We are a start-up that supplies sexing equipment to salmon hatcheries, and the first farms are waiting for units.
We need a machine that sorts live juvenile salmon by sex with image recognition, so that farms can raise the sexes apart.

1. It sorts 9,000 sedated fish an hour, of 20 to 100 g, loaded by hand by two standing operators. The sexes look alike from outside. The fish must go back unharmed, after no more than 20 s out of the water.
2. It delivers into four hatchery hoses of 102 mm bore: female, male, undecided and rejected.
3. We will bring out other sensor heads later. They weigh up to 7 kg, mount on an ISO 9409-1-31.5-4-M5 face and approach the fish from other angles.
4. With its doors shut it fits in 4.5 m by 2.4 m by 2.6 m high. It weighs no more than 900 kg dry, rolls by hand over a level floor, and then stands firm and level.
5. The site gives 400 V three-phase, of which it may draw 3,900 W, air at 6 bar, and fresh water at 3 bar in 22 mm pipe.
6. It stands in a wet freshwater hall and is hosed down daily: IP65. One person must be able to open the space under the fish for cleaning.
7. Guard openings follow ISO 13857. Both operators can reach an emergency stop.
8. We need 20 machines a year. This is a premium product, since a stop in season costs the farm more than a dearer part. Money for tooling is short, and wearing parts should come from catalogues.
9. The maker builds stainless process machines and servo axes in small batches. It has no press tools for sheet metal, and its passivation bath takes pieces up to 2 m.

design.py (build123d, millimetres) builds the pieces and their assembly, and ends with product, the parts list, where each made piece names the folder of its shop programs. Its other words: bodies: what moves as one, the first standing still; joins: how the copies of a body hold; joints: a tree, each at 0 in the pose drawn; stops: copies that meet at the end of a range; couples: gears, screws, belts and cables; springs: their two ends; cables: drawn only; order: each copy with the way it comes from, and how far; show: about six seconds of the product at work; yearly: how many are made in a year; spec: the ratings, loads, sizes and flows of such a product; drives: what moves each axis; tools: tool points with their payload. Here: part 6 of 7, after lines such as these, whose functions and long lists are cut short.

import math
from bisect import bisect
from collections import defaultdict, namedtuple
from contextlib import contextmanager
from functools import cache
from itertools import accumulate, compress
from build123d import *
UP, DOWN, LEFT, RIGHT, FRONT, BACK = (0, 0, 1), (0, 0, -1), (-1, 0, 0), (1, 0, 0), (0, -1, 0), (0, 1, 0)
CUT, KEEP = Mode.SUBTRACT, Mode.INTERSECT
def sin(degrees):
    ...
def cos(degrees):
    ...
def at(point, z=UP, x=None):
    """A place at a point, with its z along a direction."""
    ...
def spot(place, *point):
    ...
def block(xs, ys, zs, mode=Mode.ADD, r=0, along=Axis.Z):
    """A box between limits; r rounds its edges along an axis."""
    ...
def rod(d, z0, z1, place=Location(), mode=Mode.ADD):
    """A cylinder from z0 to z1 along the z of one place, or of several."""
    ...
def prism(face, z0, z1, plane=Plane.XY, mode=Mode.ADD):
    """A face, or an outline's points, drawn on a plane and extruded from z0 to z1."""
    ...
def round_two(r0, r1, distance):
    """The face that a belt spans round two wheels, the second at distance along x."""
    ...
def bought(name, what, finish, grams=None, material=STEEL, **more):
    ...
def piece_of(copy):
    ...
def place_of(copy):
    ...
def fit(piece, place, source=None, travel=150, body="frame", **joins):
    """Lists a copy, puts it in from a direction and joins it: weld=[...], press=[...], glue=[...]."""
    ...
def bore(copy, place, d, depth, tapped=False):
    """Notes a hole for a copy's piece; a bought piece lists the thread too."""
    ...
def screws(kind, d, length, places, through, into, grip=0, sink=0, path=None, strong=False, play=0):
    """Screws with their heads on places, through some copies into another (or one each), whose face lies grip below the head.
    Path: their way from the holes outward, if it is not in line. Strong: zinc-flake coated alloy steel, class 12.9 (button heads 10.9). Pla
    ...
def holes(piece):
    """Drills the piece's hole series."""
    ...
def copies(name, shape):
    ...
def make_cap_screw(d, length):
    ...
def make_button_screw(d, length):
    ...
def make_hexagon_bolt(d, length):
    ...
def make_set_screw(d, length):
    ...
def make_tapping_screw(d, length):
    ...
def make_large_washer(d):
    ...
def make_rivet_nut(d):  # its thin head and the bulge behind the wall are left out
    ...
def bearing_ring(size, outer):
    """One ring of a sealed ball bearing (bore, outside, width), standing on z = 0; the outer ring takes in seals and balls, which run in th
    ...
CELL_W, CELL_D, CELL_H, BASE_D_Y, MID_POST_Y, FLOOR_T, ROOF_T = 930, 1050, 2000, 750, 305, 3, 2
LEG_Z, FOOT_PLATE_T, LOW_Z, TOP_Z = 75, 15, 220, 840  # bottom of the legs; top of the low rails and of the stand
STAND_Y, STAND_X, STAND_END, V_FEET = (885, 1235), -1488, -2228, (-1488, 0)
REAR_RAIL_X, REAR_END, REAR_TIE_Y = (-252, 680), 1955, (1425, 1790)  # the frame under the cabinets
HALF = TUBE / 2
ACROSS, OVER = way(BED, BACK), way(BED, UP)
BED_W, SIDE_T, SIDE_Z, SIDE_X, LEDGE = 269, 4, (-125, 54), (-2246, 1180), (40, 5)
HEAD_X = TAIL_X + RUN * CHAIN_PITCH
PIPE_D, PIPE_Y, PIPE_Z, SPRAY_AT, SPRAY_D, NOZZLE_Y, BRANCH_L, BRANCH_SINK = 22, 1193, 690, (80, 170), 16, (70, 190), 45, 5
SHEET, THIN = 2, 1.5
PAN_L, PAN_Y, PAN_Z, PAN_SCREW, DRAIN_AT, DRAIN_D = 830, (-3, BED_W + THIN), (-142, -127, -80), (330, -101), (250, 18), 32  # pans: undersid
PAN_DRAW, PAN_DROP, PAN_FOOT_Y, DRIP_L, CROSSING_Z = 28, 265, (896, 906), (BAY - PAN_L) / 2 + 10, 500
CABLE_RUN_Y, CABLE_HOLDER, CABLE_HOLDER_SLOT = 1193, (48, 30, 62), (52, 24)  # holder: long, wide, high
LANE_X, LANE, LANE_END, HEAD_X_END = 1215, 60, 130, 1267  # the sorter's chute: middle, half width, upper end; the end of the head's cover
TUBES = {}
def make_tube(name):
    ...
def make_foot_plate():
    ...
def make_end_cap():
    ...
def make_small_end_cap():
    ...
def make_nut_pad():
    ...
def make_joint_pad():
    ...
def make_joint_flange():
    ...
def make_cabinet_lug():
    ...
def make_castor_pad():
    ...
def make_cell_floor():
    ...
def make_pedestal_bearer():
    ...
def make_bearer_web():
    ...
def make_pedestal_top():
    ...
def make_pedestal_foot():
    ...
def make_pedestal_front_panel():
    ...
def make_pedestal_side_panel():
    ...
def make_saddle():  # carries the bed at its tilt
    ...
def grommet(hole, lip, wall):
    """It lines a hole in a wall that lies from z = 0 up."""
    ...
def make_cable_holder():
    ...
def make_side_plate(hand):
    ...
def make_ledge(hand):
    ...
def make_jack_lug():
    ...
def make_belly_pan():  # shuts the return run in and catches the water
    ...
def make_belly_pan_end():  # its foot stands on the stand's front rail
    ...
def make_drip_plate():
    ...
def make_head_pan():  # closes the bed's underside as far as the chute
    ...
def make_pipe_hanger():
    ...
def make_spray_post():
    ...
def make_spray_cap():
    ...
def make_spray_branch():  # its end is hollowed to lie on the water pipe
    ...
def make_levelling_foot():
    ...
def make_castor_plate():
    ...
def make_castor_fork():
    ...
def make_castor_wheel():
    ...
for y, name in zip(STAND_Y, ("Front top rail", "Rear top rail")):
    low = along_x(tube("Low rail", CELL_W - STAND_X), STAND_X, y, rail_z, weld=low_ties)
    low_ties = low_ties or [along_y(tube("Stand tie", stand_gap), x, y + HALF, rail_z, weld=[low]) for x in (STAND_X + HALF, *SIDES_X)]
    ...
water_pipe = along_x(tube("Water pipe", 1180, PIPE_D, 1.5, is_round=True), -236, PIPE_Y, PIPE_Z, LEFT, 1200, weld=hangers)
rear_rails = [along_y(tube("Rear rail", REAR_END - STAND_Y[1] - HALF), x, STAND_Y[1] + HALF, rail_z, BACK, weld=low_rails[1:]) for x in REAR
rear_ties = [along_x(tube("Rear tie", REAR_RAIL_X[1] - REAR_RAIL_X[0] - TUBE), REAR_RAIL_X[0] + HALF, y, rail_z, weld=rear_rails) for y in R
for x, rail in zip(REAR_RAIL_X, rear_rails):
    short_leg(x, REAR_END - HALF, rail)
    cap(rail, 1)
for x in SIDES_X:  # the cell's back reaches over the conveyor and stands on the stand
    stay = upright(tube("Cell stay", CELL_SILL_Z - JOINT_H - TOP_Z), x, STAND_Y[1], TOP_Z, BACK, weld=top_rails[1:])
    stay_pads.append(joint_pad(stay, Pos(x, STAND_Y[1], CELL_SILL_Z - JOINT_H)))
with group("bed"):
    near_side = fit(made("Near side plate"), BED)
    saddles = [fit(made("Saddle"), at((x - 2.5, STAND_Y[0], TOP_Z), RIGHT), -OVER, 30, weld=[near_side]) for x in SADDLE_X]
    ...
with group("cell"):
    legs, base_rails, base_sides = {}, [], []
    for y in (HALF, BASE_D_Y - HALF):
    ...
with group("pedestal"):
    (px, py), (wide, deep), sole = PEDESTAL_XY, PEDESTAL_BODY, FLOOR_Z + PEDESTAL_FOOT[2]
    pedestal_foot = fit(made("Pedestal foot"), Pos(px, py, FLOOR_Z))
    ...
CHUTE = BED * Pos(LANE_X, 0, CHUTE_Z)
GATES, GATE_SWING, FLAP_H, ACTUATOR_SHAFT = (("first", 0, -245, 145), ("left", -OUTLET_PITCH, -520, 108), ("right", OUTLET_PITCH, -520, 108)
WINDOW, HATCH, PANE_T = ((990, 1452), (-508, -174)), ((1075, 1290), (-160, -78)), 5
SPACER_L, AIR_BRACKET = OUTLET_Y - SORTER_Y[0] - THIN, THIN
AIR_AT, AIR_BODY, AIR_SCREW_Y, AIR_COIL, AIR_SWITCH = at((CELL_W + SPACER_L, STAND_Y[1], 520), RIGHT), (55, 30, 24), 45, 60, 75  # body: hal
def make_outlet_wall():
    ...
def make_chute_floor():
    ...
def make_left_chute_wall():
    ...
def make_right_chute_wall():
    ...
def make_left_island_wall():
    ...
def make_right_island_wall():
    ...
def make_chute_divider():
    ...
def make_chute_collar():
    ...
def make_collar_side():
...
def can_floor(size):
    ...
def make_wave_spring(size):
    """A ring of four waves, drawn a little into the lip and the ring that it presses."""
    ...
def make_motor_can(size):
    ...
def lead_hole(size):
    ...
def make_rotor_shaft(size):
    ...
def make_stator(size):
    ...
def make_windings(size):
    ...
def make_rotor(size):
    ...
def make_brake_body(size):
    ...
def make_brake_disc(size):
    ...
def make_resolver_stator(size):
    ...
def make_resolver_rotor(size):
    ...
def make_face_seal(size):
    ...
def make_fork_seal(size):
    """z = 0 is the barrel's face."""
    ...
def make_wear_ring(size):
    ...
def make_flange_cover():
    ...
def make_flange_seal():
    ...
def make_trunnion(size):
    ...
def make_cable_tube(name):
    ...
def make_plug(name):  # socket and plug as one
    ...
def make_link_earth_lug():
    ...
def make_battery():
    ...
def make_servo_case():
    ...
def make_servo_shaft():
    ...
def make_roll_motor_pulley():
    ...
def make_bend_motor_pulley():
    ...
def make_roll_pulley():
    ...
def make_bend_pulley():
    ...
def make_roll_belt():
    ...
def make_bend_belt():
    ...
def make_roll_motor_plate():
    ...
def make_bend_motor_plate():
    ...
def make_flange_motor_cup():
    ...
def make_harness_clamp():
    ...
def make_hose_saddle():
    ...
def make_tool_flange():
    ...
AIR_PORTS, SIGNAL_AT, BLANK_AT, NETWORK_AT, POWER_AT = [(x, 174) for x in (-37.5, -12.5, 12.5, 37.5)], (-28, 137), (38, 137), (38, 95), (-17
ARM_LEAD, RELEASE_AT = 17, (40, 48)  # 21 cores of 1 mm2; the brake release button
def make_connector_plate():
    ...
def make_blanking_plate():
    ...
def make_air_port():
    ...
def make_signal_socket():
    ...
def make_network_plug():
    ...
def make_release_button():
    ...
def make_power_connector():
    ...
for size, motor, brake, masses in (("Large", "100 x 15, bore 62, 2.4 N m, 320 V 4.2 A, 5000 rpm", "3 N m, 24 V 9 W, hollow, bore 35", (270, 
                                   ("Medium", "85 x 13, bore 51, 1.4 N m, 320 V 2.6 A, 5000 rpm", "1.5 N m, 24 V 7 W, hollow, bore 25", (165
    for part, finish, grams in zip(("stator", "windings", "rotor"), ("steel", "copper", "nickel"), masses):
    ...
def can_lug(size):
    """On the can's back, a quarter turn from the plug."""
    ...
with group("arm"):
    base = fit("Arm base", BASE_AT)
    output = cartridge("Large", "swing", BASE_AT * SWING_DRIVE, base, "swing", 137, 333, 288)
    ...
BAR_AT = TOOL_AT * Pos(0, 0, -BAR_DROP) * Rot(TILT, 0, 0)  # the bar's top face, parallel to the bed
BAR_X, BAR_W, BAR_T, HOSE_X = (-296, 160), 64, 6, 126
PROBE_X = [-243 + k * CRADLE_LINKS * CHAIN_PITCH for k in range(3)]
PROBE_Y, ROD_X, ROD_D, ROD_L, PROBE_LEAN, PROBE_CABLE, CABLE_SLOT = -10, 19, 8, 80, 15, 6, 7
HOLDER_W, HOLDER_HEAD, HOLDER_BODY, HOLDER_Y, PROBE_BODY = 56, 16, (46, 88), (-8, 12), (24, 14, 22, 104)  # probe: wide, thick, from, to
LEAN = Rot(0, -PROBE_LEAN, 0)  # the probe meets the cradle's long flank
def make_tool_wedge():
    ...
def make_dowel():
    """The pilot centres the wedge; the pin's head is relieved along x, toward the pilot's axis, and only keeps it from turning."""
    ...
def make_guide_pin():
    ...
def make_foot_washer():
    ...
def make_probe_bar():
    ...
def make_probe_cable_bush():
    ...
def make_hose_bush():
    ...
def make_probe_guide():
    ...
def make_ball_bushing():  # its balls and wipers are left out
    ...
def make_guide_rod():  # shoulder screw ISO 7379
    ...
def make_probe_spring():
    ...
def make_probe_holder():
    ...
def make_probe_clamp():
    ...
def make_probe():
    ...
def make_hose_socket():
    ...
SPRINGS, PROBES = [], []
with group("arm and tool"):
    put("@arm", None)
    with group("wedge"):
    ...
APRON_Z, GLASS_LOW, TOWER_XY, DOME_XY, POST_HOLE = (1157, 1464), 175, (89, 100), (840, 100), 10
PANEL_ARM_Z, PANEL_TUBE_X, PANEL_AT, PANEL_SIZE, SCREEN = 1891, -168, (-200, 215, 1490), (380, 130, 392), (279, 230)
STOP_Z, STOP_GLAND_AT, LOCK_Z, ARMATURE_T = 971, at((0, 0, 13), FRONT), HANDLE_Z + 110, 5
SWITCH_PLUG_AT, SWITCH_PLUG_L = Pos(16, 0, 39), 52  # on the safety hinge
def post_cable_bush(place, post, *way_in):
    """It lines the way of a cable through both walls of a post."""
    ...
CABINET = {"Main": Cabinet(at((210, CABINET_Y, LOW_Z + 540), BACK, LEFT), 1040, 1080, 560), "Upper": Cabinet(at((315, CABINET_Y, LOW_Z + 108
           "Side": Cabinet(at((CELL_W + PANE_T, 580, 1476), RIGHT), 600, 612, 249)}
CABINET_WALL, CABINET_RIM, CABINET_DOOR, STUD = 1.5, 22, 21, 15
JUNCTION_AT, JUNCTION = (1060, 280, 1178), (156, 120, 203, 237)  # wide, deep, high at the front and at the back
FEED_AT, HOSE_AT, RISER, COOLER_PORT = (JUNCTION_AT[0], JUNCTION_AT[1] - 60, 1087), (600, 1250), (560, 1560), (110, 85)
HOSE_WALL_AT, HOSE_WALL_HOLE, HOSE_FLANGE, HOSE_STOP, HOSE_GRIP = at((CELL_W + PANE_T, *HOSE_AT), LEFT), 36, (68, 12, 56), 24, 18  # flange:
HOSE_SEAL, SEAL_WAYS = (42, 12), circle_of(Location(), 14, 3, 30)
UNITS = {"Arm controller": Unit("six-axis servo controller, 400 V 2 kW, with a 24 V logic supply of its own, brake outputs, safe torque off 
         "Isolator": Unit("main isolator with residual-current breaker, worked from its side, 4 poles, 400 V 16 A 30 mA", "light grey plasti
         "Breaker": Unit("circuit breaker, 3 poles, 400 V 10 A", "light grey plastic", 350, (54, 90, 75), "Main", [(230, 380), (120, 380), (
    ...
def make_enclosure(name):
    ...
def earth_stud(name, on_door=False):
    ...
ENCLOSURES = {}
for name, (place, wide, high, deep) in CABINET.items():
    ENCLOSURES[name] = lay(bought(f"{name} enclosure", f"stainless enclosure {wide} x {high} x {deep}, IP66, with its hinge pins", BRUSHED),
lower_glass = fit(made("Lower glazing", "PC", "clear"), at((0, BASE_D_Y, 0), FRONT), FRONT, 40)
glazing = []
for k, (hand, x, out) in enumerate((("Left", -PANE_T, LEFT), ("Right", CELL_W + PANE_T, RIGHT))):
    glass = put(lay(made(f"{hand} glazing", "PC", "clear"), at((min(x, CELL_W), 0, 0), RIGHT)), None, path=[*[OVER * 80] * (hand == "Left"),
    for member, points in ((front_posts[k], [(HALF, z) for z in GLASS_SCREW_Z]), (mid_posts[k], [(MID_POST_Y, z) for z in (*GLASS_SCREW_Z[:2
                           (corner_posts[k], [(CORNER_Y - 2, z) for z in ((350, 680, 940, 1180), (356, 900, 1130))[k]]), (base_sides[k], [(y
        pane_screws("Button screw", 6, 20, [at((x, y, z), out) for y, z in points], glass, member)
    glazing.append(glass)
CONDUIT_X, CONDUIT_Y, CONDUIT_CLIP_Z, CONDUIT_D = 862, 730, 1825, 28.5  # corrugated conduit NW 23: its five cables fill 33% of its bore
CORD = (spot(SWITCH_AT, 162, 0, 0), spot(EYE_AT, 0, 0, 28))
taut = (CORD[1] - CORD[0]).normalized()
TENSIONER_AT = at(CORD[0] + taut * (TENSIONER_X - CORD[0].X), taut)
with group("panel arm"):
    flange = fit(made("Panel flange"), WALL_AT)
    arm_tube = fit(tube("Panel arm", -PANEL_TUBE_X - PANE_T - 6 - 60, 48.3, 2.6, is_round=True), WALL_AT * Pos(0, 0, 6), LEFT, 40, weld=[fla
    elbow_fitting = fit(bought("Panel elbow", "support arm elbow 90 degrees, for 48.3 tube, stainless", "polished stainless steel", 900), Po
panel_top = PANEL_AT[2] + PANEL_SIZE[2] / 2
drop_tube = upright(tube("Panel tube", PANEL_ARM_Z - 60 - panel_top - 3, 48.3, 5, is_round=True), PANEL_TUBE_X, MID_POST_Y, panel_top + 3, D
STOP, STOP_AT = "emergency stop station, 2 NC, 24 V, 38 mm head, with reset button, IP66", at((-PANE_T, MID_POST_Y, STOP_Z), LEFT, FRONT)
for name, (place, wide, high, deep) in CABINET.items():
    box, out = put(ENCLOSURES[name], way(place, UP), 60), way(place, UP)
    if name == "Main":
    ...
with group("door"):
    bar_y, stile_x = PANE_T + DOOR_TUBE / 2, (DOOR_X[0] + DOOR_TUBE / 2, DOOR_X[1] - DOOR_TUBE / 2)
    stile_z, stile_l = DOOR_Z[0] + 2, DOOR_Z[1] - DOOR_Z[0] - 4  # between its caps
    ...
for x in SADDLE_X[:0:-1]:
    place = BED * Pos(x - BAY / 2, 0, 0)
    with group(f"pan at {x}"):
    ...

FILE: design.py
# ---------------------------------------------------------------- cables, hoses and cord (those behind covers

CABLES, BLACK, PALE, GREY, ORANGE, BLUE, GREEN = [], "black rubber", "#d9d9d2 plastic", "#6f7276 plastic", "#e07820 plastic", "#3070c8 plastic", "#8fb82c plastic"


def via(body, place, *points):
    return [(body, spot(place, *point)) for point in points]


def fixed_at(*points):
    return via("frame", Location(), *points)


def cable(d, finish, *legs, bend=4):
    """Straight runs between the points of its legs, with each corner rounded to so many diameters where there is room."""
    points = [point for leg in legs for point in leg]
    runs = [b - a for (_, a), (_, b) in zip(points, points[1:])]
    through = [[*points[0], runs[0].normalized()]]
    for k, ((body, corner), before, after) in enumerate(zip(points[1:], runs, runs[1:])):
        room = min(before.length * (0.49 if k else 0.95), after.length * (0.49 if k < len(runs) - 2 else 0.95))
        cut = min(bend * d * math.tan(math.radians(before.get_angle(after)) / 2), room)
        through += [[body, corner + run.normalized() * side * cut, run.normalized()] for run, side in ((before, -1), (after, 1))[:2 if cut > 0.5 else 1]]
    CABLES.append({"d": d, "finish": finish, "through": [*through, [*points[-1], runs[-1].normalized()]]})


# Inside the arm each motor has a lead for its phases, brake and earth, which ends in a plug at the motor, and one from its resolver to a plug on the measuring board.
# The plugs pass the tubes and trunnions one after another. A lane is a lead's place in the bundle.
MOTOR_LEAD, SENSOR_LEAD, BUNDLE_R, LANE_ANGLE, SWING_RUN_Z, BASE_RUN_Z = 5, 3, 9, 9, 246, 62
CHEEK_WAY = {"Large": (41, -43), "Medium": (31.5, -37)}  # radius between brake and trunnion; y between can and bearing


def from_connector(lane):
    return via("frame", BASE_AT, (REAR_X - PLATE_T, -POWER_AT[0] + 5 * lane, BASE_RUN_Z), (-70, -POWER_AT[0] + 5 * lane, BASE_RUN_Z))


def up_the_swing(lane):
    x, y = BUNDLE_R * sin(40 * lane), -BUNDLE_R * cos(40 * lane)
    return via("frame", BASE_AT, (x, y, BASE_RUN_Z)) + via("swing", SWING_AT, (x, y, SWING_RUN_Z), (6 * lane, -92, SWING_RUN_Z), (6 * lane, -100, 330), (6 * lane - 40, -100, SHOULDER_Z))


def through_cheek(size, body, place, lane, start=0):
    """In through a hollow trunnion, and out round the back of the motor can."""
    r, y = CHEEK_WAY[size]
    return via(body, place * Rot(0, start + LANE_ANGLE * lane, 0), (0, -100, r), (0, y, r), (0, y, r + 21))


def shoulder_way(lane):
    return up_the_swing(lane) + through_cheek("Large", "lower arm", LOWER_AT, lane, math.copysign(7, lane)) + via("lower arm", LOWER_AT, (3 * lane - 28, -24, 92))


def elbow_way(lane):
    return via("lower arm", LOWER_AT, (5 * lane - 25, -42, 140), (5 * lane - 25, -84, 185), (5 * lane - 25, -100, 250), (5 * lane - 34, -100, UPPER_LENGTH + 10)) + through_cheek("Medium", "elbow housing", ELBOW_AT, lane, 28)


def roll_way(lane, r=5):
    y, z = r * cos(90 * lane), r * sin(90 * lane)
    return via("elbow housing", ELBOW_AT, (38, y - 8, ELBOW_OFFSET + z + 3), (54, y, ELBOW_OFFSET + z)) + via("forearm", FORE_AT, (165, y, z), (200, z - 33, 3 * lane))


def board_plug(lane):
    return via("lower arm", place_of(board), (*BOARD_PLUGS[lane], 30), (*BOARD_PLUGS[lane], BOARD[2] + 4))


def cartridge_leads(size, body, place):
    """The ends at the plug and at the resolver. From the plug's socket, tails run to the windings, the brake and the can's earth lug."""
    m, rear, hole = MOTOR[size], can_floor(size) - CAN_FLOOR, lead_hole(size).position.Y
    coil, back, (long, _, high) = REDUCER[size].in_z - 2 - m.stack - m.coil, rear - BRAKE_T - RESOLVER_T, PLUG["Motor plug"].body
    cable(MOTOR_LEAD, ORANGE, via(body, place, (0, hole, rear + PLUG_DEPTH), (0, hole, coil)))
    cable(SENSOR_LEAD, ORANGE, via(body, place, (long / 2, hole, rear - 7), *((r * sin(30), -r * cos(30), rear - 7) for r in (3 - hole, m.brake / 2))))
    cable(SENSOR_LEAD, GREEN, via(body, place, (-long / 2, hole, rear - 3), (hole * sin(30), hole * cos(30), rear - 2)), via(body, place, (hole * sin(55), hole * cos(55), rear - 2)), via(body, place * can_lug(size), (13, 0, 2)))
    return via(body, place, (0, hole, rear - high - 6), (0, hole, rear - high)), via(body, place, (0, 5 - m.brake / 2, back - 20), (0, 5 - m.brake / 2, back))


def servo_plug(joint, body, k, straight):
    return via(body, SERVO_LEADS[joint][k], (0, 0, straight), (0, 0, 0))


motor, sensor = cartridge_leads("Large", "frame", BASE_AT * SWING_DRIVE)
cable(MOTOR_LEAD, ORANGE, from_connector(-3), via("frame", BASE_AT, (0, -43, BASE_RUN_Z)), motor)

cable(SENSOR_LEAD, GREY, sensor[::-1], shoulder_way(4), board_plug(4))
motor, sensor = cartridge_leads("Large", "lower arm", LOWER_AT * SHOULDER_DRIVE)
cable(MOTOR_LEAD, ORANGE, from_connector(0), up_the_swing(0), via("lower arm", LOWER_AT, (0, -100, 42.5)), motor)
cable(SENSOR_LEAD, GREY, sensor[::-1], via("lower arm", LOWER_AT, (-24, -76, 33)), through_cheek("Large", "lower arm", LOWER_AT, -4)[1:], board_plug(5))
cable(SENSOR_LEAD, GREY, via("frame", CONNECTORS_AT, (*NETWORK_AT, PLATE_T), (*NETWORK_AT, -40)), from_connector(3)[1:], shoulder_way(3), board_plug(6))  # the board's supply and bus
cable(SENSOR_LEAD, GREY, via("lower arm", place_of(battery), (0, BATTERY[1] / 2, 8), (0, 70, 8)), via("lower arm", LOWER_AT, (-20, 78, 172), (-22, 45, 135)), board_plug(7))
cable(SENSOR_LEAD, GREEN, from_connector(-4), via("frame", BASE_AT, (0, 0, BASE_RUN_Z)), via("swing", SWING_AT, (0, 0, SWING_RUN_Z), (42, -78, SWING_RUN_Z), (42, -76, 275)), via("swing", SWING_LUG, (13, 0, 2)))
cable(SENSOR_LEAD, GREY, via("frame", CONNECTORS_AT, (*RELEASE_AT, PLATE_T - 22), (*RELEASE_AT, -32), (NETWORK_AT[0], NETWORK_AT[1] - 6, -32), (NETWORK_AT[0], NETWORK_AT[1] - 6, PLATE_T - 8)))
cable(SENSOR_LEAD, BLUE, via("frame", CONNECTORS_AT, (*SIGNAL_AT, PLATE_T - 9), (*SIGNAL_AT, -40)), from_connector(4)[1:], shoulder_way(3.5), elbow_way(3.5), roll_way(0, 0)[:-1],
      via("forearm", FORE_AT, (USER_LEAD_X, 0, 28), (USER_LEAD_X, 0, FORE_PAD[2])))  # the user's signals, spare on this machine
motor, sensor = cartridge_leads("Medium", "elbow housing", ELBOW_AT * ELBOW_DRIVE)
cable(MOTOR_LEAD, ORANGE, from_connector(-2), shoulder_way(-2), elbow_way(-2)[:-2], motor)
cable(SENSOR_LEAD, GREY, board_plug(0)[::-1], elbow_way(-3)[:-3], sensor)
for k, (d, finish) in enumerate(((MOTOR_LEAD, ORANGE), (SENSOR_LEAD, GREY))):
    start = lambda lane, plug: board_plug(plug)[::-1] if k else from_connector(lane) + shoulder_way(lane)
    cable(d, finish, start(-1, 1), elbow_way(k - 1), via("elbow housing", ELBOW_AT, (18 + 6 * k, -35, 62)), servo_plug("roll", "elbow housing", k, 12))
    cable(d, finish, start(1, 2), elbow_way(1 + 2 * k), roll_way(3 - 2 * k)[:-1], servo_plug("bend", "forearm", k, 18))
    cable(d, finish, start(2, 3), elbow_way(2 + 2 * k), roll_way(2 * k), via("forearm", FORE_AT, (215, -50, 20 - 40 * k), (300, -54, 20 - 40 * k)), servo_plug("flange", "wrist", k, 25))

# Everything from outside goes into the main cabinet through one entry plate on its right wall.
MAIN_AT, ENTRY, ENTRY_COLUMNS, ENTRY_PITCH, TRUNK_X, WIRING_Z = CABINET["Main"].place, (400, 120, 12), 10, 36, 800, 490
ENTRY_AT = at((MAIN_AT.position.X + CABINET["Main"].wide / 2, 1540, 600), RIGHT)
LAMP_LEAD_AT, FRAME_EARTH_AT = HOOD_AT * at((150, BED_W, -12), BACK), at((REAR_RAIL_X[1] + HALF, 1870, LOW_Z - HALF), RIGHT, UP)
entry = fit(bought("Cable entry", "cable entry plate with a sealing grip for each cable, IP66", "black plastic", 420, "PA6"), ENTRY_AT, RIGHT, 20)
screws("Tapping screw", 4.2, 19, [ENTRY_AT * Pos(i * (ENTRY[0] / 2 - 10), j * (ENTRY[1] / 2 - 10), ENTRY[2]) for i in (-1, 1) for j in (-1, 1)], [entry], ENCLOSURES["Main"], ENTRY[2])
lug = fit(bought("Earth lug", "ring lug M6 for 6 mm2, tinned", "nickel", None, "copper"), FRAME_EARTH_AT, RIGHT, 10)
screws("Hexagon bolt", 6, 20, [FRAME_EARTH_AT * Pos(0, 0, 1)], [lug], rear_rails[1], 1)
entries = []


def make_cable_entry():
    with BuildPart() as plate:
        block((-ENTRY[0] / 2, ENTRY[0] / 2), (-ENTRY[1] / 2, ENTRY[1] / 2), (0, ENTRY[2]), r=8)
        holes("Cable entry")
    return plate.part


def make_earth_lug():
    with BuildPart() as lug:
        prism(round_two(6, 3, 14), 0, 1)
        rod(6, 12, 22, at((0, 0, 3), RIGHT))
        holes("Earth lug")
    return lug.part


def make_hood_grommet():
    return grommet(10, 12, SHEET)


def make_conduit_clip():
    with BuildPart() as clip:
        rod(CONDUIT_D + 8, -8, 8)
        rod(14, CONDUIT_D / 2, CELL_W - CONDUIT_X, at((0, 0, 0), RIGHT))
        rod(CONDUIT_D + 0.4, -8, 8, mode=CUT)
        holes("Conduit clip")
    return clip.part


def terminal(copy, side=1, x=0, height=WIRING_Z):
    """From a cabinet's wiring plane down to a unit's upper or lower terminals."""
    _, high, deep = UNITS[piece_of(copy)].size
    return via("frame", place_of(copy), (x, side * (high / 2 - 7), height - STUD), (x, side * (high / 2 - 7), deep - 14))


def wire(d, finish, first, second):
    cable(d, finish, first[::-1], second)


def into_cabinet(d, end, *cores):
    """From the trunk behind the cell, through the next free grip of the entry plate, to a terminal. Cores: finish and end of those that branch off inside."""
    row, column = divmod(len(entries), ENTRY_COLUMNS)
    place = ENTRY_AT * Pos((column - (ENTRY_COLUMNS - 1) / 2) * ENTRY_PITCH, (row - 1) * ENTRY_PITCH, 0)
    entries.append(place)
    for copy in (entry, ENCLOSURES["Main"]):
        bore(copy, place * Pos(0, 0, ENTRY[2]), d + 0.4, ENTRY[2] + 3)
    (x, y, z), out = place.position, TRUNK_X + 5 * column
    inside = fixed_at((x - 50, y, z), (x - 110, MAIN_AT.position.Y + WIRING_Z, z))
    for finish, branch in cores:
        cable(4, finish, fixed_at((x, y, z)), inside, branch)
    return fixed_at((out, 1160, z), (out, y, z)) + inside + end


def out_of_the_cell(d, x, z):
    """Through a hole in the lower pane."""
    bore(lower_glass, at((x, BASE_D_Y - PANE_T, z), FRONT), d + 4, PANE_T)
    return fixed_at((x, BASE_D_Y - 30 - 4 * d, z), (x, BASE_D_Y + 30 + 4 * d, z))


def upstairs(copy, side=1, x=0):
    return fixed_at((RISER[0], RISER[1] + 150, 1200), (RISER[0], RISER[1] + x / 2, 1220), (RISER[0], RISER[1] + x / 2, 1380)) + terminal(copy, side, x, 300)


PLC, SAFETY, SUPPLY, CONTROLLER, SWITCH = "Logic controller-1", "Safety relay-1", "Power supply-1", "Arm controller-1", "Network switch-1"
FUSES, EARTH = "Fuse module-1", "Earth bar-1"
for k in range(2):
    wire(10, BLACK, terminal("Isolator-1", -1, 30 * k - 30, 200), terminal(f"Breaker-{k + 1}", 1, 0, 200))
for first, second, x in (("Breaker-1", "Contactor-1", 0), ("Contactor-1", "Contactor-2", 0), ("Breaker-2", "Power supply-1", 0), ("Contactor-2", "Breaker-3", 0), ("Breaker-3", "Inverter-1", 0), ("Contactor-2", CONTROLLER, 12)):
    wire(10, BLACK, terminal(first, -1, x), terminal(second, 1, x))
for finish, x in (("#a02020 plastic", -20), (BLUE, -8)):  # +24 V and 0 V, 10 mm2 each
    wire(7, finish, terminal(SUPPLY, -1, x), terminal(FUSES, 1, x))
for first, second, x in ((FUSES, SAFETY, -12), (FUSES, PLC, 12), (FUSES, CONTROLLER, 52), (SAFETY, "Inverter-1", -15), (SAFETY, CONTROLLER, 15), (SAFETY, "Contactor-1", -12), (SAFETY, "Contactor-2", -12), (SAFETY, PLC, 0), (PLC, "Inverter-1", 20), (PLC, CONTROLLER, 40)):
    wire(5, BLUE, terminal(first, -1, x), terminal(second, 1, x))
for d, first, second, x in ((10, FUSES, "Computer-1", -22), (6, FUSES, SWITCH, 0), (6, PLC, SWITCH, 14)):  # the computer's is 2 x 4 mm2
    wire(d, BLUE, terminal(first, -1, x), upstairs(second, -1, x))
past_the_hinge = via("frame", CABINET["Upper"].place, (300, 60, 330), (310, -150, 360)) + via("upper door", place_of(cooler), (250, -170, -30), (0, -COOLER_PORT[1], -50), (0, -COOLER_PORT[1], 12))
wire(5, BLUE, terminal(FUSES, -1, 24), upstairs(SWITCH, 1, 24)[:3] + past_the_hinge)
for k, copy in enumerate((SUPPLY, "Inverter-1", CONTROLLER)):
    wire(4, GREEN, terminal(EARTH, -1, 60 - 15 * k), terminal(copy, 1, 28))
wire(5, GREEN, terminal(EARTH, 1, -60), via("frame", MAIN_AT * earth_stud("Main"), (0, 0, 50), (0, 0, 14)))
wire(5, GREEN, terminal(EARTH, 1, -40), via("frame", MAIN_AT, (440, 380, WIRING_Z), (470, 120, 520)) + via("main door", place_of("Main enclosure door-1") * earth_stud("Main", True), (0, 0, 50), (0, 0, 14)))
cable(5, GREEN, via("frame", FRAME_EARTH_AT, (22, 0, 3), (200, 0, 3)), fixed_at((TRUNK_X - 20, 1860, 480)), into_cabinet(5, terminal(EARTH, 1, 0))[1:])
wire(6, GREY, terminal(SWITCH, 1, 0, 300), terminal("Computer-1", 1, 0, 300))
cable(16, BLACK, fixed_at((TRUNK_X, 2100, 8), (TRUNK_X, 1900, 8), (TRUNK_X, 1880, 400)), into_cabinet(16, terminal("Isolator-1"), (GREEN, terminal(EARTH, 1, 20)))[1:])  # mains, 5 x 2.5 mm2
half, apart, axis = AIR_BODY
cable(10, BLUE, fixed_at(*[(CELL_W + SPACER_L + axis, y, 5) for y in (2100, STAND_Y[1] + 200)]), via("frame", AIR_AT, (200, 0, axis), (half, 0, axis)))  # air, 6 bar
cable(8, BLUE, via("frame", AIR_AT, (-half, 0, axis), (-180, 0, axis)), fixed_at((TRUNK_X + 35, 960, 346)), via("frame", VALVES_AT, (TRUNK_X + 35 - VALVES_AT.position.X, 10, 20), (-50, 10, 10)))
cable(5, BLACK, via("frame", AIR_AT, (-apart, AIR_COIL, axis), (-apart, 110, axis), (90, 110, axis)), into_cabinet(5, terminal(SAFETY, -1, 12))[1:])  # dump valve
cable(5, GREY, via("frame", AIR_AT, (-apart, 0, AIR_SWITCH), (-apart, 0, AIR_SWITCH + 40), (120, 60, AIR_SWITCH + 40)), into_cabinet(5, terminal(PLC, -1, 65))[1:])  # pressure switch

cable(ARM_LEAD, BLACK, via("frame", CONNECTORS_AT, (*POWER_AT, 5), (*POWER_AT, 135)), fixed_at((850, 235, 800), (850, 420, 790), (850, 480, 400)), out_of_the_cell(ARM_LEAD, 820, 310), into_cabinet(ARM_LEAD, terminal(CONTROLLER, 1, -120), (GREEN, terminal(EARTH, -1, 0))), bend=5)
cable(7, PALE, via("frame", CONNECTORS_AT, (*NETWORK_AT, 5), (*NETWORK_AT, 75)), fixed_at((710, 280, 811), (830, 300, 700), (825, 480, 400)), out_of_the_cell(7, 790, 350), into_cabinet(7, terminal(CONTROLLER, 1, -60)), bend=10)
for d, z, *ends in ((10, 70, terminal("Inverter-1", -1), (GREEN, terminal(EARTH, -1, -20))), (6, 100, terminal(PLC, -1, -60))):
    cable(d, BLACK, via("frame", GEARMOTOR_AT, (125, -190, z), (HEAD_X - TRUNK_X - 40, -190, z)), fixed_at((TRUNK_X + 40, 1300, 740)), into_cabinet(d, *ends)[1:])
cable(7, GREY, via("frame", VALVES_AT, (-50, -10, 10), (TRUNK_X - VALVES_AT.position.X - 10, -10, 20)), into_cabinet(7, terminal(PLC, -1, -45)))
for (_, x, y, _), valve_x in zip(GATES, (22, -22, 0)):
    cable(3, GREY, via("frame", VALVES_AT, (valve_x, -22, 10), (valve_x, -90, 10)), via("frame", CHUTE, (x - 70, y, -18), (x - 25, y, -18)), bend=8)  # position sensors
    for k in (-1, 1):
        cable(4, BLUE, via("frame", VALVES_AT, (valve_x + 4 * k, -40, 34), (valve_x + 4 * k, -90, 34)), via("frame", CHUTE, (x - 70, y + 6 * k, -32), (x - 24.3, y + 6 * k, -32)), bend=8)
cable(WATER_HOSE, GREY, via("frame", BRANCH_END, (0, 0, 6)), fixed_at((SPRAY_AT[0], PIPE_Y, CROSSING_Z)), out_of_the_cell(WATER_HOSE, SPRAY_AT[0], CROSSING_Z)[:1], via("frame", SPRAY_END, (0, 0, 95), (0, 0, 6)), bend=3)
cable(WATER_HOSE, GREY, via("frame", PIPE_END, (0, 0, 6)), fixed_at((LANE_X, PIPE_Y, PIPE_Z), (LANE_X, 1250, 880)), via("frame", FLUSH_END, (0, 0, 110), (0, 0, 6)), bend=3)
DRAIN_END = place_of("Drain stub-1") * Pos(0, 0, TUBES["Drain stub"].length)
cable(DRAIN_D + 4, GREY, via("frame", DRAIN_END, (0, 0, 0), (0, 0, 140)), fixed_at(*((DRAIN_END.position.X, y, z) for y, z in ((1030, 560), (1030, 18), (1700, 18)))), bend=3)  # to the floor's gully


def under_the_bed(x, y, z):
    """At y and z in the cable holders, then over the rear rail and down beside the cabinet."""
    return fixed_at((x, CABLE_RUN_Y + y, TOP_Z + z), (TRUNK_X + y, CABLE_RUN_Y + y, TOP_Z + z), (TRUNK_X + y, 1350, TOP_Z + z))


cable(6, GREY, fixed_at((VALVE_X, PIPE_Y, PIPE_Z + 70), (VALVE_X, PIPE_Y + 2, TOP_Z - 40)), under_the_bed(VALVE_X, 5, 33), into_cabinet(6, terminal(PLC, -1, -30))[1:])
cable(6, BLACK, via("frame", SWITCH_AT, (-22, 0, 0), (-43, 0, 0), (-43, 70, -10), (-43, 80, -250)), under_the_bed(SWITCH_X, -5, 33), into_cabinet(6, terminal(SAFETY, 1, 12))[1:])
cable(22, GREY, via("frame", CAMERA_AT, (0, 0, 190), (0, 0, 290)), fixed_at((-565, 770, 1555), (-585, 900, 1505), (-444, 1060, 1345), (-326, 1225, 1194), (-326, 1225, TOP_Z + 18)), under_the_bed(-170, 0, 18),
      into_cabinet(22, upstairs(SWITCH, 1, -10), (BLUE, terminal(FUSES, -1, -32)))[1:])
cable(5, GREY, via("frame", HOOD_AT, (218, 9, -35), (236, 9, -35), (236, 12, 20), (236, 60, 95), (236, BED_W - 60, 95), (236, BED_W - 12, 20), (236, BED_W - 9, -35), (218, BED_W - 9, -35)), bend=3)
cable(5, GREY, via("frame", HOOD_AT, (218, BED_W - 9, -43), (240, BED_W - 9, -43), (240, BED_W - 45, -30), (200, BED_W - 45, -12)), via("frame", LAMP_LEAD_AT, (0, 0, -45), (0, 0, 80)), fixed_at((-280, 1215, 1100), (-280, 1215, 930)),
      under_the_bed(-200, -5, 42), into_cabinet(5, terminal(PLC, -1, -15))[1:], bend=3)  # it stays 60 mm above the cradles
cable(5, BLACK, via("frame", TRIP_SWITCH_AT, (TRIP_SWITCH[1] / 2 - TRIP_SWITCH[0], 0, 15), (-78, 0, 15), (-78, 0, 80)), fixed_at((-260, 1215, 1100), (-260, 1215, 930)), under_the_bed(-180, 5, 42), into_cabinet(5, terminal(SAFETY, -1, -6))[1:], bend=3)
bore(hood_sides["Far"], LAMP_LEAD_AT, 10, SHEET)
fit("Hood grommet", LAMP_LEAD_AT * Pos(0, 0, -SHEET), ACROSS, 10, press=[hood_sides["Far"]])
cable(20, GREY, via("frame", STOP_AT, (0, -84, 13), (0, -130, 13)), fixed_at((-60, 385, 780), (50, 385, 780)), out_of_the_cell(20, 50, CROSSING_Z - 60), fixed_at((50, 1160, CROSSING_Z - 60)), into_cabinet(20, terminal(SAFETY, 1, 0)), bend=3)
bore(glazing[0], at((-PANE_T, 385, 780), LEFT), 24, PANE_T)

# A conduit up the cell's right side carries the cables of roof, door and panel.
CONDUIT = fixed_at((CONDUIT_X, 130, 1935), (CONDUIT_X, CONDUIT_Y, 1935), (CONDUIT_X, CONDUIT_Y, 1150), (CONDUIT_X, 700, 700), (CONDUIT_X, 600, 480)) + out_of_the_cell(CONDUIT_D, CONDUIT_X - 4, 400) + fixed_at((TRUNK_X, 1120, 560))
ROOF_RUN_Z, SWITCH_LEAD_AT = CELL_H - 15, at((912, 0, 1542), FRONT)
cable(CONDUIT_D, "#3c4046 plastic", CONDUIT, bend=3.5)
for d, start, *ends in ((6, [(*TOWER_XY, CELL_H + 150), (*TOWER_XY, ROOF_RUN_Z - 18), (800, TOWER_XY[1], ROOF_RUN_Z - 18)], terminal(PLC, -1, 55)),
                      (5, [(*DOME_XY, CELL_H + ROOF_T + 30), (*DOME_XY, 1945)], upstairs("Computer-1", 1, 20)),
                      (8, [(PANEL_TUBE_X, PANEL_AT[1] + 40, panel_top - 90), (PANEL_TUBE_X, MID_POST_Y, panel_top - 90), (PANEL_TUBE_X, MID_POST_Y, PANEL_ARM_Z), (90, MID_POST_Y, PANEL_ARM_Z), (90, 120, ROOF_RUN_Z), (800, 120, ROOF_RUN_Z)], upstairs(SWITCH, 1, 16),
                       (BLUE, terminal(FUSES, -1, 36)), (BLUE, terminal(SAFETY, -1, 6))),
                      (5, [(60, 45, LOCK_Z + 40), (60, 45, 1935), (70, 80, ROOF_RUN_Z), (800, 80, ROOF_RUN_Z)], terminal(PLC, -1, 25)),
                      (5, [*(spot(place_of("Switch fixed leaf-1") * SWITCH_PLUG_AT, 0, 0, SWITCH_PLUG_L + up) for up in (0, 32)), (920, -42, 1581), spot(SWITCH_LEAD_AT, 0, 0, 30), spot(SWITCH_LEAD_AT, 0, 0, -70), (900, 70, 1920), (CONDUIT_X, 75, 1935)], terminal(SAFETY, 1, -12))):
    cable(d, BLACK, fixed_at(*start), CONDUIT, into_cabinet(d, *ends), bend=5)
post_cable_bush(SWITCH_LEAD_AT, front_posts[1])

# The side cabinet is fed through the junction box; the probes' cables reach it in the dress hose.
bore(glazing[1], at((CELL_W + PANE_T, *FEED_AT[1:]), RIGHT), 24, PANE_T)
cable(20, GREY, fixed_at((*FEED_AT[:2], JUNCTION_AT[2] + 20), FEED_AT, (867, *FEED_AT[1:]), (867, FEED_AT[1], 330)), out_of_the_cell(20, 856, 280), into_cabinet(20, upstairs(SWITCH, -1, -10), (BLUE, terminal(FUSES, -1, -44))), bend=3.5)
bore("Side mounting plate-1", at((CELL_W + PANE_T + STUD + 3, *HOSE_AT), RIGHT), HOSE_D + 8, 3)
SADDLE_Y, SADDLE_Z = sum(HOSE_PAD[1]) / 2 - 8, HOSE_PAD[2] + HOSE_D / 2 + 4.5
# The hose has a loop beside the forearm and slides in its guide, so that the wrist can draw on the loop behind the elbow too.
DRESS = (via("tool", BAR_AT, (HOSE_X, 0, 6), (HOSE_X, 0, 12), (HOSE_X, 0, 85)) + via("forearm", FORE_AT, (225, -100, -25), (290, -200, 70), (150, -180, 165))
         + via("elbow housing", ELBOW_AT, (135, SADDLE_Y, SADDLE_Z), (-25, SADDLE_Y, SADDLE_Z), (-60, -130, 90), (10, -175, -70)) + fixed_at((775, 560, 1290), (800, 580, 1170), (845, *HOSE_AT)) + via("frame", HOSE_WALL_AT, (0, 0, HOSE_STOP)))
cable(HOSE_D, BLACK, DRESS, bend=3)
for k, ((body, top), x) in enumerate(zip(PROBES, PROBE_X)):
    unit = f"Front end-{k + 1}"
    loop = via("tool", BAR_AT, (x, PROBE_Y, 36), (x + 8, -52, 36), (x + 26, -72 + 8 * k, -62 + 6 * k), (x + 110, -72 + 8 * k, -62 + 6 * k), (20, -52, 6 * k - 12), (HOSE_X + 6 * k - 6, -20, -45), (HOSE_X + 6 * k - 6, 0, -12))
    cable(PROBE_CABLE, PALE, via(body, top * LEAN, (0, -1, 3 - PROBE_BODY[2])), via(body, top, (0, 0, 0)), loop, DRESS[:-1], via("frame", HOSE_WALL_AT * SEAL_WAYS[k], (0, 0, HOSE_STOP + 6), (0, 0, HOSE_SEAL[1]), (0, 0, -30), (0, 0, -125)),
          terminal(unit, -1, 0, 160), bend=16)
    cable(6, GREY, fixed_at((*FEED_AT[:2], JUNCTION_AT[2] + 20), (*FEED_AT[:2], JUNCTION_AT[2] + 110), (FEED_AT[0] + 7 * k - 7, JUNCTION_AT[1] + 40, JUNCTION_AT[2] + 110)), terminal(unit, -1, 30, 130))
for end, inward in zip(CORD, (taut, -taut)):  # the pull cord's two lengths end in the tensioner
    cable(CORD_D, "#a02020 plastic", fixed_at(end, end + inward * 22, TENSIONER_AT.position - inward * 10))


if __name__ == "__main__":
    assembly = Compound(children=[
        *copies("Low rail", make_tube("Low rail")),  # Low rail
        *copies("Stand tie", make_tube("Stand tie")),  # Stand tie
        *copies("Short leg", make_tube("Short leg")),  # Short leg
        *copies("Foot plate", make_foot_plate()),  # Foot plate
        *copies("Stand post", make_tube("Stand post")),  # Stand post
        *copies("Rising brace", make_tube("Rising brace")),  # Rising brace
        *copies("Falling brace", make_tube("Falling brace")),  # Falling brace
        *copies("Front top rail", make_tube("Front top rail")),  # Front top rail
        *copies("End cap", make_end_cap()),  # End cap
        *copies("Rear top rail", make_tube("Rear top rail")),  # Rear top rail
        *copies("Cabinet lug", make_cabinet_lug()),  # Cabinet lug
        *copies("Pipe hanger", make_pipe_hanger()),  # Pipe hanger
        *copies("Water pipe", make_tube("Water pipe")),  # Water pipe
        *copies("Spray branch", make_spray_branch()),  # Spray branch
        *copies("Rear rail", make_tube("Rear rail")),  # Rear rail
        *copies("Rear tie", make_tube("Rear tie")),  # Rear tie

        *copies("Castor pad", make_castor_pad()),  # Castor pad
        *copies("Joint pad", make_joint_pad()),  # Joint pad
        *copies("Cell stay", make_tube("Cell stay")),  # Cell stay
        *copies("Near side plate", make_side_plate("Near")),  # Near side plate
        *copies("Saddle", make_saddle()),  # Saddle
        *copies("Joint flange", make_joint_flange()),  # Joint flange
        *copies("Bed spacer", make_tube("Bed spacer")),  # Bed spacer
        *copies("Far side plate", make_side_plate("Far")),  # Far side plate
        *copies("Drip plate", make_drip_plate()),  # Drip plate
        *copies("Head pan", make_head_pan()),  # Head pan
        *copies("Near ledge", make_ledge("Near")),  # Near ledge
        *copies("Far ledge", make_ledge("Far")),  # Far ledge
        *copies("Jack lug", make_jack_lug()),  # Jack lug
        *copies("Nut pad", make_nut_pad()),  # Nut pad
        *copies("Cover post", make_tube("Cover post")),  # Cover post
        *copies("Guard post", make_tube("Guard post")),  # Guard post
        *copies("Gearmotor post", make_tube("Gearmotor post")),  # Gearmotor post
        *copies("Spray post", make_spray_post()),  # Spray post
        *copies("Spray bar", make_tube("Spray bar")),  # Spray bar
        *copies("Spray cap", make_spray_cap()),  # Spray cap
        *copies("Belly pan", make_belly_pan()),  # Belly pan
        *copies("Belly pan end", make_belly_pan_end()),  # Belly pan end
        *copies("Drain stub", make_tube("Drain stub")),  # Drain stub
        *copies("Button screw M5x8", make_button_screw(5, 8)),  # Button screw M5x8
        *copies("Hexagon bolt M10x20", make_hexagon_bolt(10, 20)),  # Hexagon bolt M10x20
        *copies("Cell leg", make_tube("Cell leg")),  # Cell leg
        *copies("Base rail", make_tube("Base rail")),  # Base rail
        *copies("Base side", make_tube("Base side")),  # Base side
        *copies("Pedestal bearer", make_pedestal_bearer()),  # Pedestal bearer
        *copies("Bearer web", make_bearer_web()),  # Bearer web
        *copies("Stand link", make_tube("Stand link")),  # Stand link
        *copies("Cell floor", make_cell_floor()),  # Cell floor
        *copies("Left front post", make_tube("Left front post")),  # Left front post
        *copies("Right front post", make_tube("Right front post")),  # Right front post
        *copies("Left middle post", make_tube("Left middle post")),  # Left middle post
        *copies("Right middle post", make_tube("Right middle post")),  # Right middle post
        *copies("Left sill", make_tube("Left sill")),  # Left sill
        *copies("Right sill", make_tube("Right sill")),  # Right sill
        *copies("Cabinet rail", make_tube("Cabinet rail")),  # Cabinet rail
        *copies("Left roof rail", make_tube("Left roof rail")),  # Left roof rail
        *copies("Right roof rail", make_tube("Right roof rail")),  # Right roof rail
        *copies("Left rear post", make_tube("Left rear post")),  # Left rear post
        *copies("Right rear post", make_tube("Right rear post")),  # Right rear post
        *copies("Front roof rail", make_tube("Front roof rail")),  # Front roof rail
        *copies("Rear roof rail", make_tube("Rear roof rail")),  # Rear roof rail
        *copies("Rear sill", make_tube("Rear sill")),  # Rear sill
        *copies("Stay arm", make_tube("Stay arm")),  # Stay arm
        *copies("Sorter packer", make_tube("Sorter packer")),  # Sorter packer
        *copies("Sorter bearer", make_tube("Sorter bearer")),  # Sorter bearer
        *copies("Left corner post", make_tube("Left corner post")),  # Left corner post
        *copies("Right corner post", make_tube("Right corner post")),  # Right corner post
        *copies("Back rail", make_tube("Back rail")),  # Back rail
        *copies("Small end cap", make_small_end_cap()),  # Small end cap
        *copies("Pedestal foot", make_pedestal_foot()),  # Pedestal foot
        *copies("Pedestal post", make_tube("Pedestal post")),  # Pedestal post
        *copies("Pedestal front rail", make_tube("Pedestal front rail")),  # Pedestal front rail
        *copies("Pedestal front panel", make_pedestal_front_panel()),  # Pedestal front panel
        *copies("Pedestal side rail", make_tube("Pedestal side rail")),  # Pedestal side rail
        *copies("Pedestal side panel", make_pedestal_side_panel()),  # Pedestal side panel
        *copies("Pedestal top", make_pedestal_top()),  # Pedestal top
        *copies("Front sorter rail", make_tube("Front sorter rail")),  # Front sorter rail
        *copies("Outlet wall", make_outlet_wall()),  # Outlet wall
        *copies("Outlet stub", make_tube("Outlet stub")),  # Outlet stub
        *copies("Cover spacer", make_tube("Cover spacer")),  # Cover spacer
        *copies("Chute floor", make_chute_floor()),  # Chute floor
        *copies("Outlet funnel", make_outlet_funnel()),  # Outlet funnel
        *copies("Left island wall", make_left_island_wall()),  # Left island wall
        *copies("Right island wall", make_right_island_wall()),  # Right island wall
        *copies("Left chute wall", make_left_chute_wall()),  # Left chute wall
        *copies("Right chute wall", make_right_chute_wall()),  # Right chute wall
        *copies("Chute divider", make_chute_divider()),  # Chute divider
        *copies("Sorter back", make_sorter_back()),  # Sorter back
        *copies("Rear sorter rail", make_tube("Rear sorter rail")),  # Rear sorter rail
        *copies("Chute collar", make_chute_collar()),  # Chute collar
        *copies("Collar side", make_collar_side()),  # Collar side
        *copies("Flush stub", make_tube("Flush stub")),  # Flush stub
        *copies("Cable holder", make_cable_holder()),  # Cable holder
        *copies("Levelling foot", make_levelling_foot()),  # Levelling foot
        *copies("Castor plate", make_castor_plate()),  # Castor plate
        *copies("Castor fork", make_castor_fork()),  # Castor fork
        *copies("Castor wheel", make_castor_wheel()),  # Castor wheel
        *copies("Button screw M8x16", make_button_screw(8, 16)),  # Button screw M8x16
        *copies("Hexagon bolt M12x25", make_hexagon_bolt(12, 25)),  # Hexagon bolt M12x25
        *copies("Gate actuator", make_gate_actuator()),  # Gate actuator
        *copies("Gate actuator shaft", make_gate_actuator_shaft()),  # Gate actuator shaft
        *copies("Button screw M4x10", make_button_screw(4, 10)),  # Button screw M4x10
        *copies("Long flap", make_long_flap()),  # Long flap
        *copies("Gate pin", make_gate_pin()),  # Gate pin
        *copies("Short flap", make_short_flap()),  # Short flap
        *copies("Valve block", make_valve_block()),  # Valve block
        *copies("Rivet nut M5", make_rivet_nut(5)),  # Rivet nut M5
        *copies("Cap screw M5x35", make_cap_screw(5, 35)),  # Cap screw M5x35
        *copies("Sorter tray", make_sorter_tray()),  # Sorter tray
        *copies("Rivet nut M6", make_rivet_nut(6)),  # Rivet nut M6
        *copies("Sorter cover", make_sorter_cover()),  # Sorter cover
        *copies("Sorter right side", make_sorter_right_side()),  # Sorter right side
        *copies("Sorter left side", make_sorter_left_side()),  # Sorter left side
        *copies("Sorter window", make_sorter_window()),  # Sorter window
        *copies("Large washer M4", make_large_washer(4)),  # Large washer M4
        *copies("Tapping screw 4.2x13", make_tapping_screw(4.2, 13)),  # Tapping screw 4.2x13
        *copies("Sorter hatch", make_sorter_hatch()),  # Sorter hatch
        *copies("Chain guide", make_rail("Chain guide")),  # Chain guide
        *copies("Tapping screw 4.2x19", make_tapping_screw(4.2, 19)),  # Tapping screw 4.2x19
        *copies("Return guide", make_rail("Return guide")),  # Return guide
        *copies("Wear rail", make_rail("Wear rail")),  # Wear rail
        *copies("Tail shaft", make_tail_shaft()),  # Tail shaft
        *copies("Parallel key", make_parallel_key()),  # Parallel key
        *copies("Sprocket", make_sprocket()),  # Sprocket
        *copies("Set screw M6x20", make_set_screw(6, 20)),  # Set screw M6x20
        *copies("Take-up plate", make_take_up_plate()),  # Take-up plate
        *copies("Hexagon bolt M10x25", make_hexagon_bolt(10, 25)),  # Hexagon bolt M10x25
        *copies("Hexagon bolt M6x90", make_hexagon_bolt(6, 90)),  # Hexagon bolt M6x90
        *copies("Bearing housing", make_bearing_housing()),  # Bearing housing
        *copies("Bearing insert", make_bearing_insert()),  # Bearing insert
        *copies("Head shaft", make_head_shaft()),  # Head shaft
        *copies("Cradle", make_cradle()),  # Cradle
        *copies("Near chain", make_chain("Near")),  # Near chain
        *copies("Far chain", make_chain("Far")),  # Far chain
        *copies("Hole plug", make_hole_plug()),  # Hole plug
        *copies("Gearmotor", make_gearmotor()),  # Gearmotor
        *copies("Gearmotor output", make_gearmotor_output()),  # Gearmotor output
        *copies("Torque bush", make_torque_bush()),  # Torque bush
        *copies("Set screw M5x8", make_set_screw(5, 8)),  # Set screw M5x8
        *copies("Near guide rail", make_guide_rail("Near")),  # Near guide rail
        *copies("Far guide rail", make_guide_rail("Far")),  # Far guide rail
        *copies("Tail guard", make_tail_guard()),  # Tail guard
        *copies("Tail cheek", make_tail_cheek()),  # Tail cheek
        *copies("Switch bracket", make_switch_bracket()),  # Switch bracket
        *copies("Switch gusset", make_switch_gusset()),  # Switch gusset
        *copies("Button screw M4x6", make_button_screw(4, 6)),  # Button screw M4x6
        *copies("Cord switch", make_cord_switch()),  # Cord switch
        *copies("Cord switch head", make_cord_switch_head()),  # Cord switch head
        *copies("Cord switch eye", make_cord_switch_eye()),  # Cord switch eye
        *copies("Hood", make_hood()),  # Hood
        *copies("Near hood side", make_hood_side("Near")),  # Near hood side
        *copies("Far hood side", make_hood_side("Far")),  # Far hood side
        *copies("Hood tunnel", make_hood_tunnel()),  # Hood tunnel
        *copies("Hood end", make_hood_end()),  # Hood end
        *copies("Trip lug", make_trip_lug()),  # Trip lug
        *copies("Trip rod", make_tube("Trip rod")),  # Trip rod
        *copies("Trip flap", make_trip_flap()),  # Trip flap
        *copies("Camera post", make_tube("Camera post")),  # Camera post
        *copies("Hood rib", make_hood_rib()),  # Hood rib
        *copies("Camera", make_camera()),  # Camera
        *copies("Cap screw M5x12", make_cap_screw(5, 12)),  # Cap screw M5x12
        *copies("Line lamp", make_line_lamp()),  # Line lamp
        *copies("Trip switch", make_trip_switch()),  # Trip switch
        *copies("Trip switch hub", make_trip_switch_hub()),  # Trip switch hub
        *copies("Near slotted guard", make_slotted_guard("Near")),  # Near slotted guard
        *copies("Cell guard", make_cell_guard()),  # Cell guard
        *copies("Far slotted guard", make_slotted_guard("Far")),  # Far slotted guard
        *copies("Cell guide rail", make_cell_guide_rail()),  # Cell guide rail
        *copies("Skirt", make_skirt()),  # Skirt
        *copies("Head cover", make_head_cover()),  # Head cover
        *copies("Near head cheek", make_near_head_cheek()),  # Near head cheek
        *copies("Far head cheek", make_far_head_cheek()),  # Far head cheek
        *copies("Button screw M6x12", make_button_screw(6, 12)),  # Button screw M6x12
        *copies("Pipe coupling", make_pipe_coupling()),  # Pipe coupling
        *copies("Spray coupling", make_spray_coupling()),  # Spray coupling
        *copies("Spray nozzle", make_spray_nozzle()),  # Spray nozzle
        *copies("Water valve", make_water_valve()),  # Water valve
        *copies("Middle pipe", make_tube("Middle pipe")),  # Middle pipe
        *copies("Water regulator", make_water_regulator()),  # Water regulator
        *copies("Inlet pipe", make_tube("Inlet pipe")),  # Inlet pipe
        *copies("Strainer", make_strainer()),  # Strainer
        *copies("Arm base", make_arm_base()),  # Arm base
        *copies("Large motor can", make_motor_can("Large")),  # Large motor can
        *copies("Large wave spring", make_wave_spring("Large")),  # Large wave spring
        *copies("Large motor bearing outer ring", bearing_ring(MOTOR["Large"].bearing, True)),  # Large motor bearing outer ring
        *copies("Large motor bearing inner ring", bearing_ring(MOTOR["Large"].bearing, False)),  # Large motor bearing inner ring
        *copies("Large stator", make_stator("Large")),  # Large stator
        *copies("Large windings", make_windings("Large")),  # Large windings
        *copies("Motor plug", make_plug("Motor plug")),  # Motor plug
        *copies("Link earth lug", make_link_earth_lug()),  # Link earth lug
        *copies("Large reducer housing", make_reducer_housing("Large")),  # Large reducer housing
        *copies("Large reducer output", make_reducer_output("Large")),  # Large reducer output
        *copies("Large reducer input", make_reducer_input("Large")),  # Large reducer input
        *copies("Large rotor shaft", make_rotor_shaft("Large")),  # Large rotor shaft
        *copies("Cap screw M4x25", make_cap_screw(4, 25)),  # Cap screw M4x25
        *copies("Large rotor", make_rotor("Large")),  # Large rotor
        *copies("Large brake body", make_brake_body("Large")),  # Large brake body
        *copies("Large brake disc", make_brake_disc("Large")),  # Large brake disc
        *copies("Large resolver stator", make_resolver_stator("Large")),  # Large resolver stator
        *copies("Large resolver rotor", make_resolver_rotor("Large")),  # Large resolver rotor
        *copies("Button screw M4x25", make_button_screw(4, 25)),  # Button screw M4x25
        *copies("Strong cap screw M5x25", make_cap_screw(5, 25)),  # Strong cap screw M5x25
        *copies("Large face seal", make_face_seal("Large")),  # Large face seal
        *copies("Swing", make_swing()),  # Swing
        *copies("Strong cap screw M5x20", make_cap_screw(5, 20)),  # Strong cap screw M5x20
        *copies("Swing cable tube", make_cable_tube("Swing")),  # Swing cable tube
        *copies("Swing cap", make_swing_cap()),  # Swing cap
        *copies("Lower arm", make_lower_arm()),  # Lower arm
        *copies("Large support bearing outer ring", bearing_ring(SUPPORT["Large"], True)),  # Large support bearing outer ring
        *copies("Large support bearing inner ring", bearing_ring(SUPPORT["Large"], False)),  # Large support bearing inner ring
        *copies("Large fork seal", make_fork_seal("Large")),  # Large fork seal
        *copies("Large wear ring", make_wear_ring("Large")),  # Large wear ring
        *copies("Large trunnion", make_trunnion("Large")),  # Large trunnion
        *copies("Cap screw M4x12", make_cap_screw(4, 12)),  # Cap screw M4x12
        *copies("Elbow housing", make_elbow_housing()),  # Elbow housing
        *copies("Medium support bearing outer ring", bearing_ring(SUPPORT["Medium"], True)),  # Medium support bearing outer ring
        *copies("Medium support bearing inner ring", bearing_ring(SUPPORT["Medium"], False)),  # Medium support bearing inner ring
        *copies("Medium fork seal", make_fork_seal("Medium")),  # Medium fork seal
        *copies("Medium wear ring", make_wear_ring("Medium")),  # Medium wear ring
        *copies("Medium motor can", make_motor_can("Medium")),  # Medium motor can
        *copies("Medium wave spring", make_wave_spring("Medium")),  # Medium wave spring
        *copies("Medium motor bearing outer ring", bearing_ring(MOTOR["Medium"].bearing, True)),  # Medium motor bearing outer ring
        *copies("Medium motor bearing inner ring", bearing_ring(MOTOR["Medium"].bearing, False)),  # Medium motor bearing inner ring
        *copies("Medium stator", make_stator("Medium")),  # Medium stator
        *copies("Medium windings", make_windings("Medium")),  # Medium windings
        *copies("Medium reducer housing", make_reducer_housing("Medium")),  # Medium reducer housing
        *copies("Medium reducer output", make_reducer_output("Medium")),  # Medium reducer output
        *copies("Medium reducer input", make_reducer_input("Medium")),  # Medium reducer input
        *copies("Medium rotor shaft", make_rotor_shaft("Medium")),  # Medium rotor shaft
        *copies("Cap screw M3x25", make_cap_screw(3, 25)),  # Cap screw M3x25
        *copies("Medium rotor", make_rotor("Medium")),  # Medium rotor
        *copies("Medium brake body", make_brake_body("Medium")),  # Medium brake body
        *copies("Medium brake disc", make_brake_disc("Medium")),  # Medium brake disc
        *copies("Medium resolver stator", make_resolver_stator("Medium")),  # Medium resolver stator
        *copies("Medium resolver rotor", make_resolver_rotor("Medium")),  # Medium resolver rotor
        *copies("Strong cap screw M4x25", make_cap_screw(4, 25)),  # Strong cap screw M4x25
        *copies("Medium face seal", make_face_seal("Medium")),  # Medium face seal
        *copies("Roll reducer housing", make_reducer_housing("Roll")),  # Roll reducer housing
        *copies("Roll reducer output", make_reducer_output("Roll")),  # Roll reducer output
        *copies("Roll reducer input", make_reducer_input("Roll")),  # Roll reducer input
        *copies("Roll pulley", make_roll_pulley()),  # Roll pulley
        *copies("Cap screw M3x18", make_cap_screw(3, 18)),  # Cap screw M3x18
        *copies("Strong cap screw M3x16", make_cap_screw(3, 16)),  # Strong cap screw M3x16
        *copies("Roll face seal", make_face_seal("Roll")),  # Roll face seal
        *copies("Roll belt", make_roll_belt()),  # Roll belt
        *copies("Servo case", make_servo_case()),  # Servo case
        *copies("Servo shaft", make_servo_shaft()),  # Servo shaft
        *copies("Roll motor plate", make_roll_motor_plate()),  # Roll motor plate
        *copies("Button screw M3x8", make_button_screw(3, 8)),  # Button screw M3x8
        *copies("Roll motor pulley", make_roll_motor_pulley()),  # Roll motor pulley
        *copies("Resolver plug", make_plug("Resolver plug")),  # Resolver plug
        *copies("Strong cap screw M4x16", make_cap_screw(4, 16)),  # Strong cap screw M4x16
        *copies("Medium trunnion", make_trunnion("Medium")),  # Medium trunnion
        *copies("Forearm", make_forearm()),  # Forearm
        *copies("Roll cable tube", make_cable_tube("Roll")),  # Roll cable tube
        *copies("Forearm plug", make_forearm_plug()),  # Forearm plug
        *copies("Wrist housing", make_wrist_housing()),  # Wrist housing
        *copies("Bend support bearing outer ring", bearing_ring(SUPPORT["Bend"], True)),  # Bend support bearing outer ring
        *copies("Bend support bearing inner ring", bearing_ring(SUPPORT["Bend"], False)),  # Bend support bearing inner ring
        *copies("Bend fork seal", make_fork_seal("Bend")),  # Bend fork seal
        *copies("Bend wear ring", make_wear_ring("Bend")),  # Bend wear ring
        *copies("Bend reducer housing", make_reducer_housing("Bend")),  # Bend reducer housing
        *copies("Bend reducer output", make_reducer_output("Bend")),  # Bend reducer output
        *copies("Bend reducer input", make_reducer_input("Bend")),  # Bend reducer input
        *copies("Strong cap screw M3x10", make_cap_screw(3, 10)),  # Strong cap screw M3x10
        *copies("Strong button screw M3x10", make_button_screw(3, 10)),  # Strong button screw M3x10
        *copies("Bend trunnion", make_trunnion("Bend")),  # Bend trunnion
        *copies("Strong cap screw M3x8", make_cap_screw(3, 8)),  # Strong cap screw M3x8
        *copies("Bend pulley", make_bend_pulley()),  # Bend pulley
        *copies("Bend motor plate", make_bend_motor_plate()),  # Bend motor plate
        *copies("Bend motor pulley", make_bend_motor_pulley()),  # Bend motor pulley
        *copies("Bend belt", make_bend_belt()),  # Bend belt
        *copies("Flange motor cup", make_flange_motor_cup()),  # Flange motor cup
        *copies("Flange reducer housing", make_reducer_housing("Flange")),  # Flange reducer housing
        *copies("Flange reducer output", make_reducer_output("Flange")),  # Flange reducer output
        *copies("Flange reducer input", make_reducer_input("Flange")),  # Flange reducer input
        *copies("Flange cover", make_flange_cover()),  # Flange cover
        *copies("Flange seal", make_flange_seal()),  # Flange seal
        *copies("Tool flange", make_tool_flange()),  # Tool flange
        *copies("Harness clamp", make_harness_clamp()),  # Harness clamp
        *copies("Battery", make_battery()),  # Battery
        *copies("Button screw M3x4", make_button_screw(3, 4)),  # Button screw M3x4
        *copies("Swing cover", make_swing_cover()),  # Swing cover
        *copies("Lower arm left cover", make_lower_arm_left_cover()),  # Lower arm left cover
        *copies("Forearm cover", make_forearm_cover()),  # Forearm cover
        *copies("Cap screw M3x10", make_cap_screw(3, 10)),  # Cap screw M3x10
        *copies("Lower arm right cover", make_lower_arm_right_cover()),  # Lower arm right cover
        *copies("Elbow cover", make_elbow_cover()),  # Elbow cover
        *copies("Cap screw M4x50", make_cap_screw(4, 50)),  # Cap screw M4x50
        *copies("Forearm plate", make_forearm_plate()),  # Forearm plate
        *copies("Board cover", make_board_cover()),  # Board cover
        *copies("Measuring board", make_measuring_board()),  # Measuring board
        *copies("Tapping screw 2.9x9.5", make_tapping_screw(2.9, 9.5)),  # Tapping screw 2.9x9.5
        *copies("Connector plate", make_connector_plate()),  # Connector plate
        *copies("Air port", make_air_port()),  # Air port
        *copies("Signal socket", make_signal_socket()),  # Signal socket
        *copies("Network plug", make_network_plug()),  # Network plug
        *copies("Release button", make_release_button()),  # Release button
        *copies("Blanking plate", make_blanking_plate()),  # Blanking plate
        *copies("Power connector", make_power_connector()),  # Power connector
        *copies("Hose saddle", make_hose_saddle()),  # Hose saddle
        *copies("Tool wedge", make_tool_wedge()),  # Tool wedge
        *copies("Dowel", make_dowel()),  # Dowel
        *copies("Probe bar", make_probe_bar()),  # Probe bar
        *copies("Probe guide", make_probe_guide()),  # Probe guide
        *copies("Ball bushing", make_ball_bushing()),  # Ball bushing
        *copies("Cap screw M5x20", make_cap_screw(5, 20)),  # Cap screw M5x20
        *copies("Hose socket", make_hose_socket()),  # Hose socket
        *copies("Hose bush", make_hose_bush()),  # Hose bush
        *copies("Probe cable bush", make_probe_cable_bush()),  # Probe cable bush
        *copies("Probe holder", make_probe_holder()),  # Probe holder
        *copies("Probe", make_probe()),  # Probe
        *copies("Probe clamp", make_probe_clamp()),  # Probe clamp
        *copies("Probe spring", make_probe_spring()),  # Probe spring
        *copies("Guide rod", make_guide_rod()),  # Guide rod
        *copies("Guide pin", make_guide_pin()),  # Guide pin
        *copies("Foot washer", make_foot_washer()),  # Foot washer
        *copies("Hexagon bolt M12x35", make_hexagon_bolt(12, 35)),  # Hexagon bolt M12x35
        *copies("Main enclosure", make_enclosure("Main")),  # Main enclosure
        *copies("Upper enclosure", make_enclosure("Upper")),  # Upper enclosure
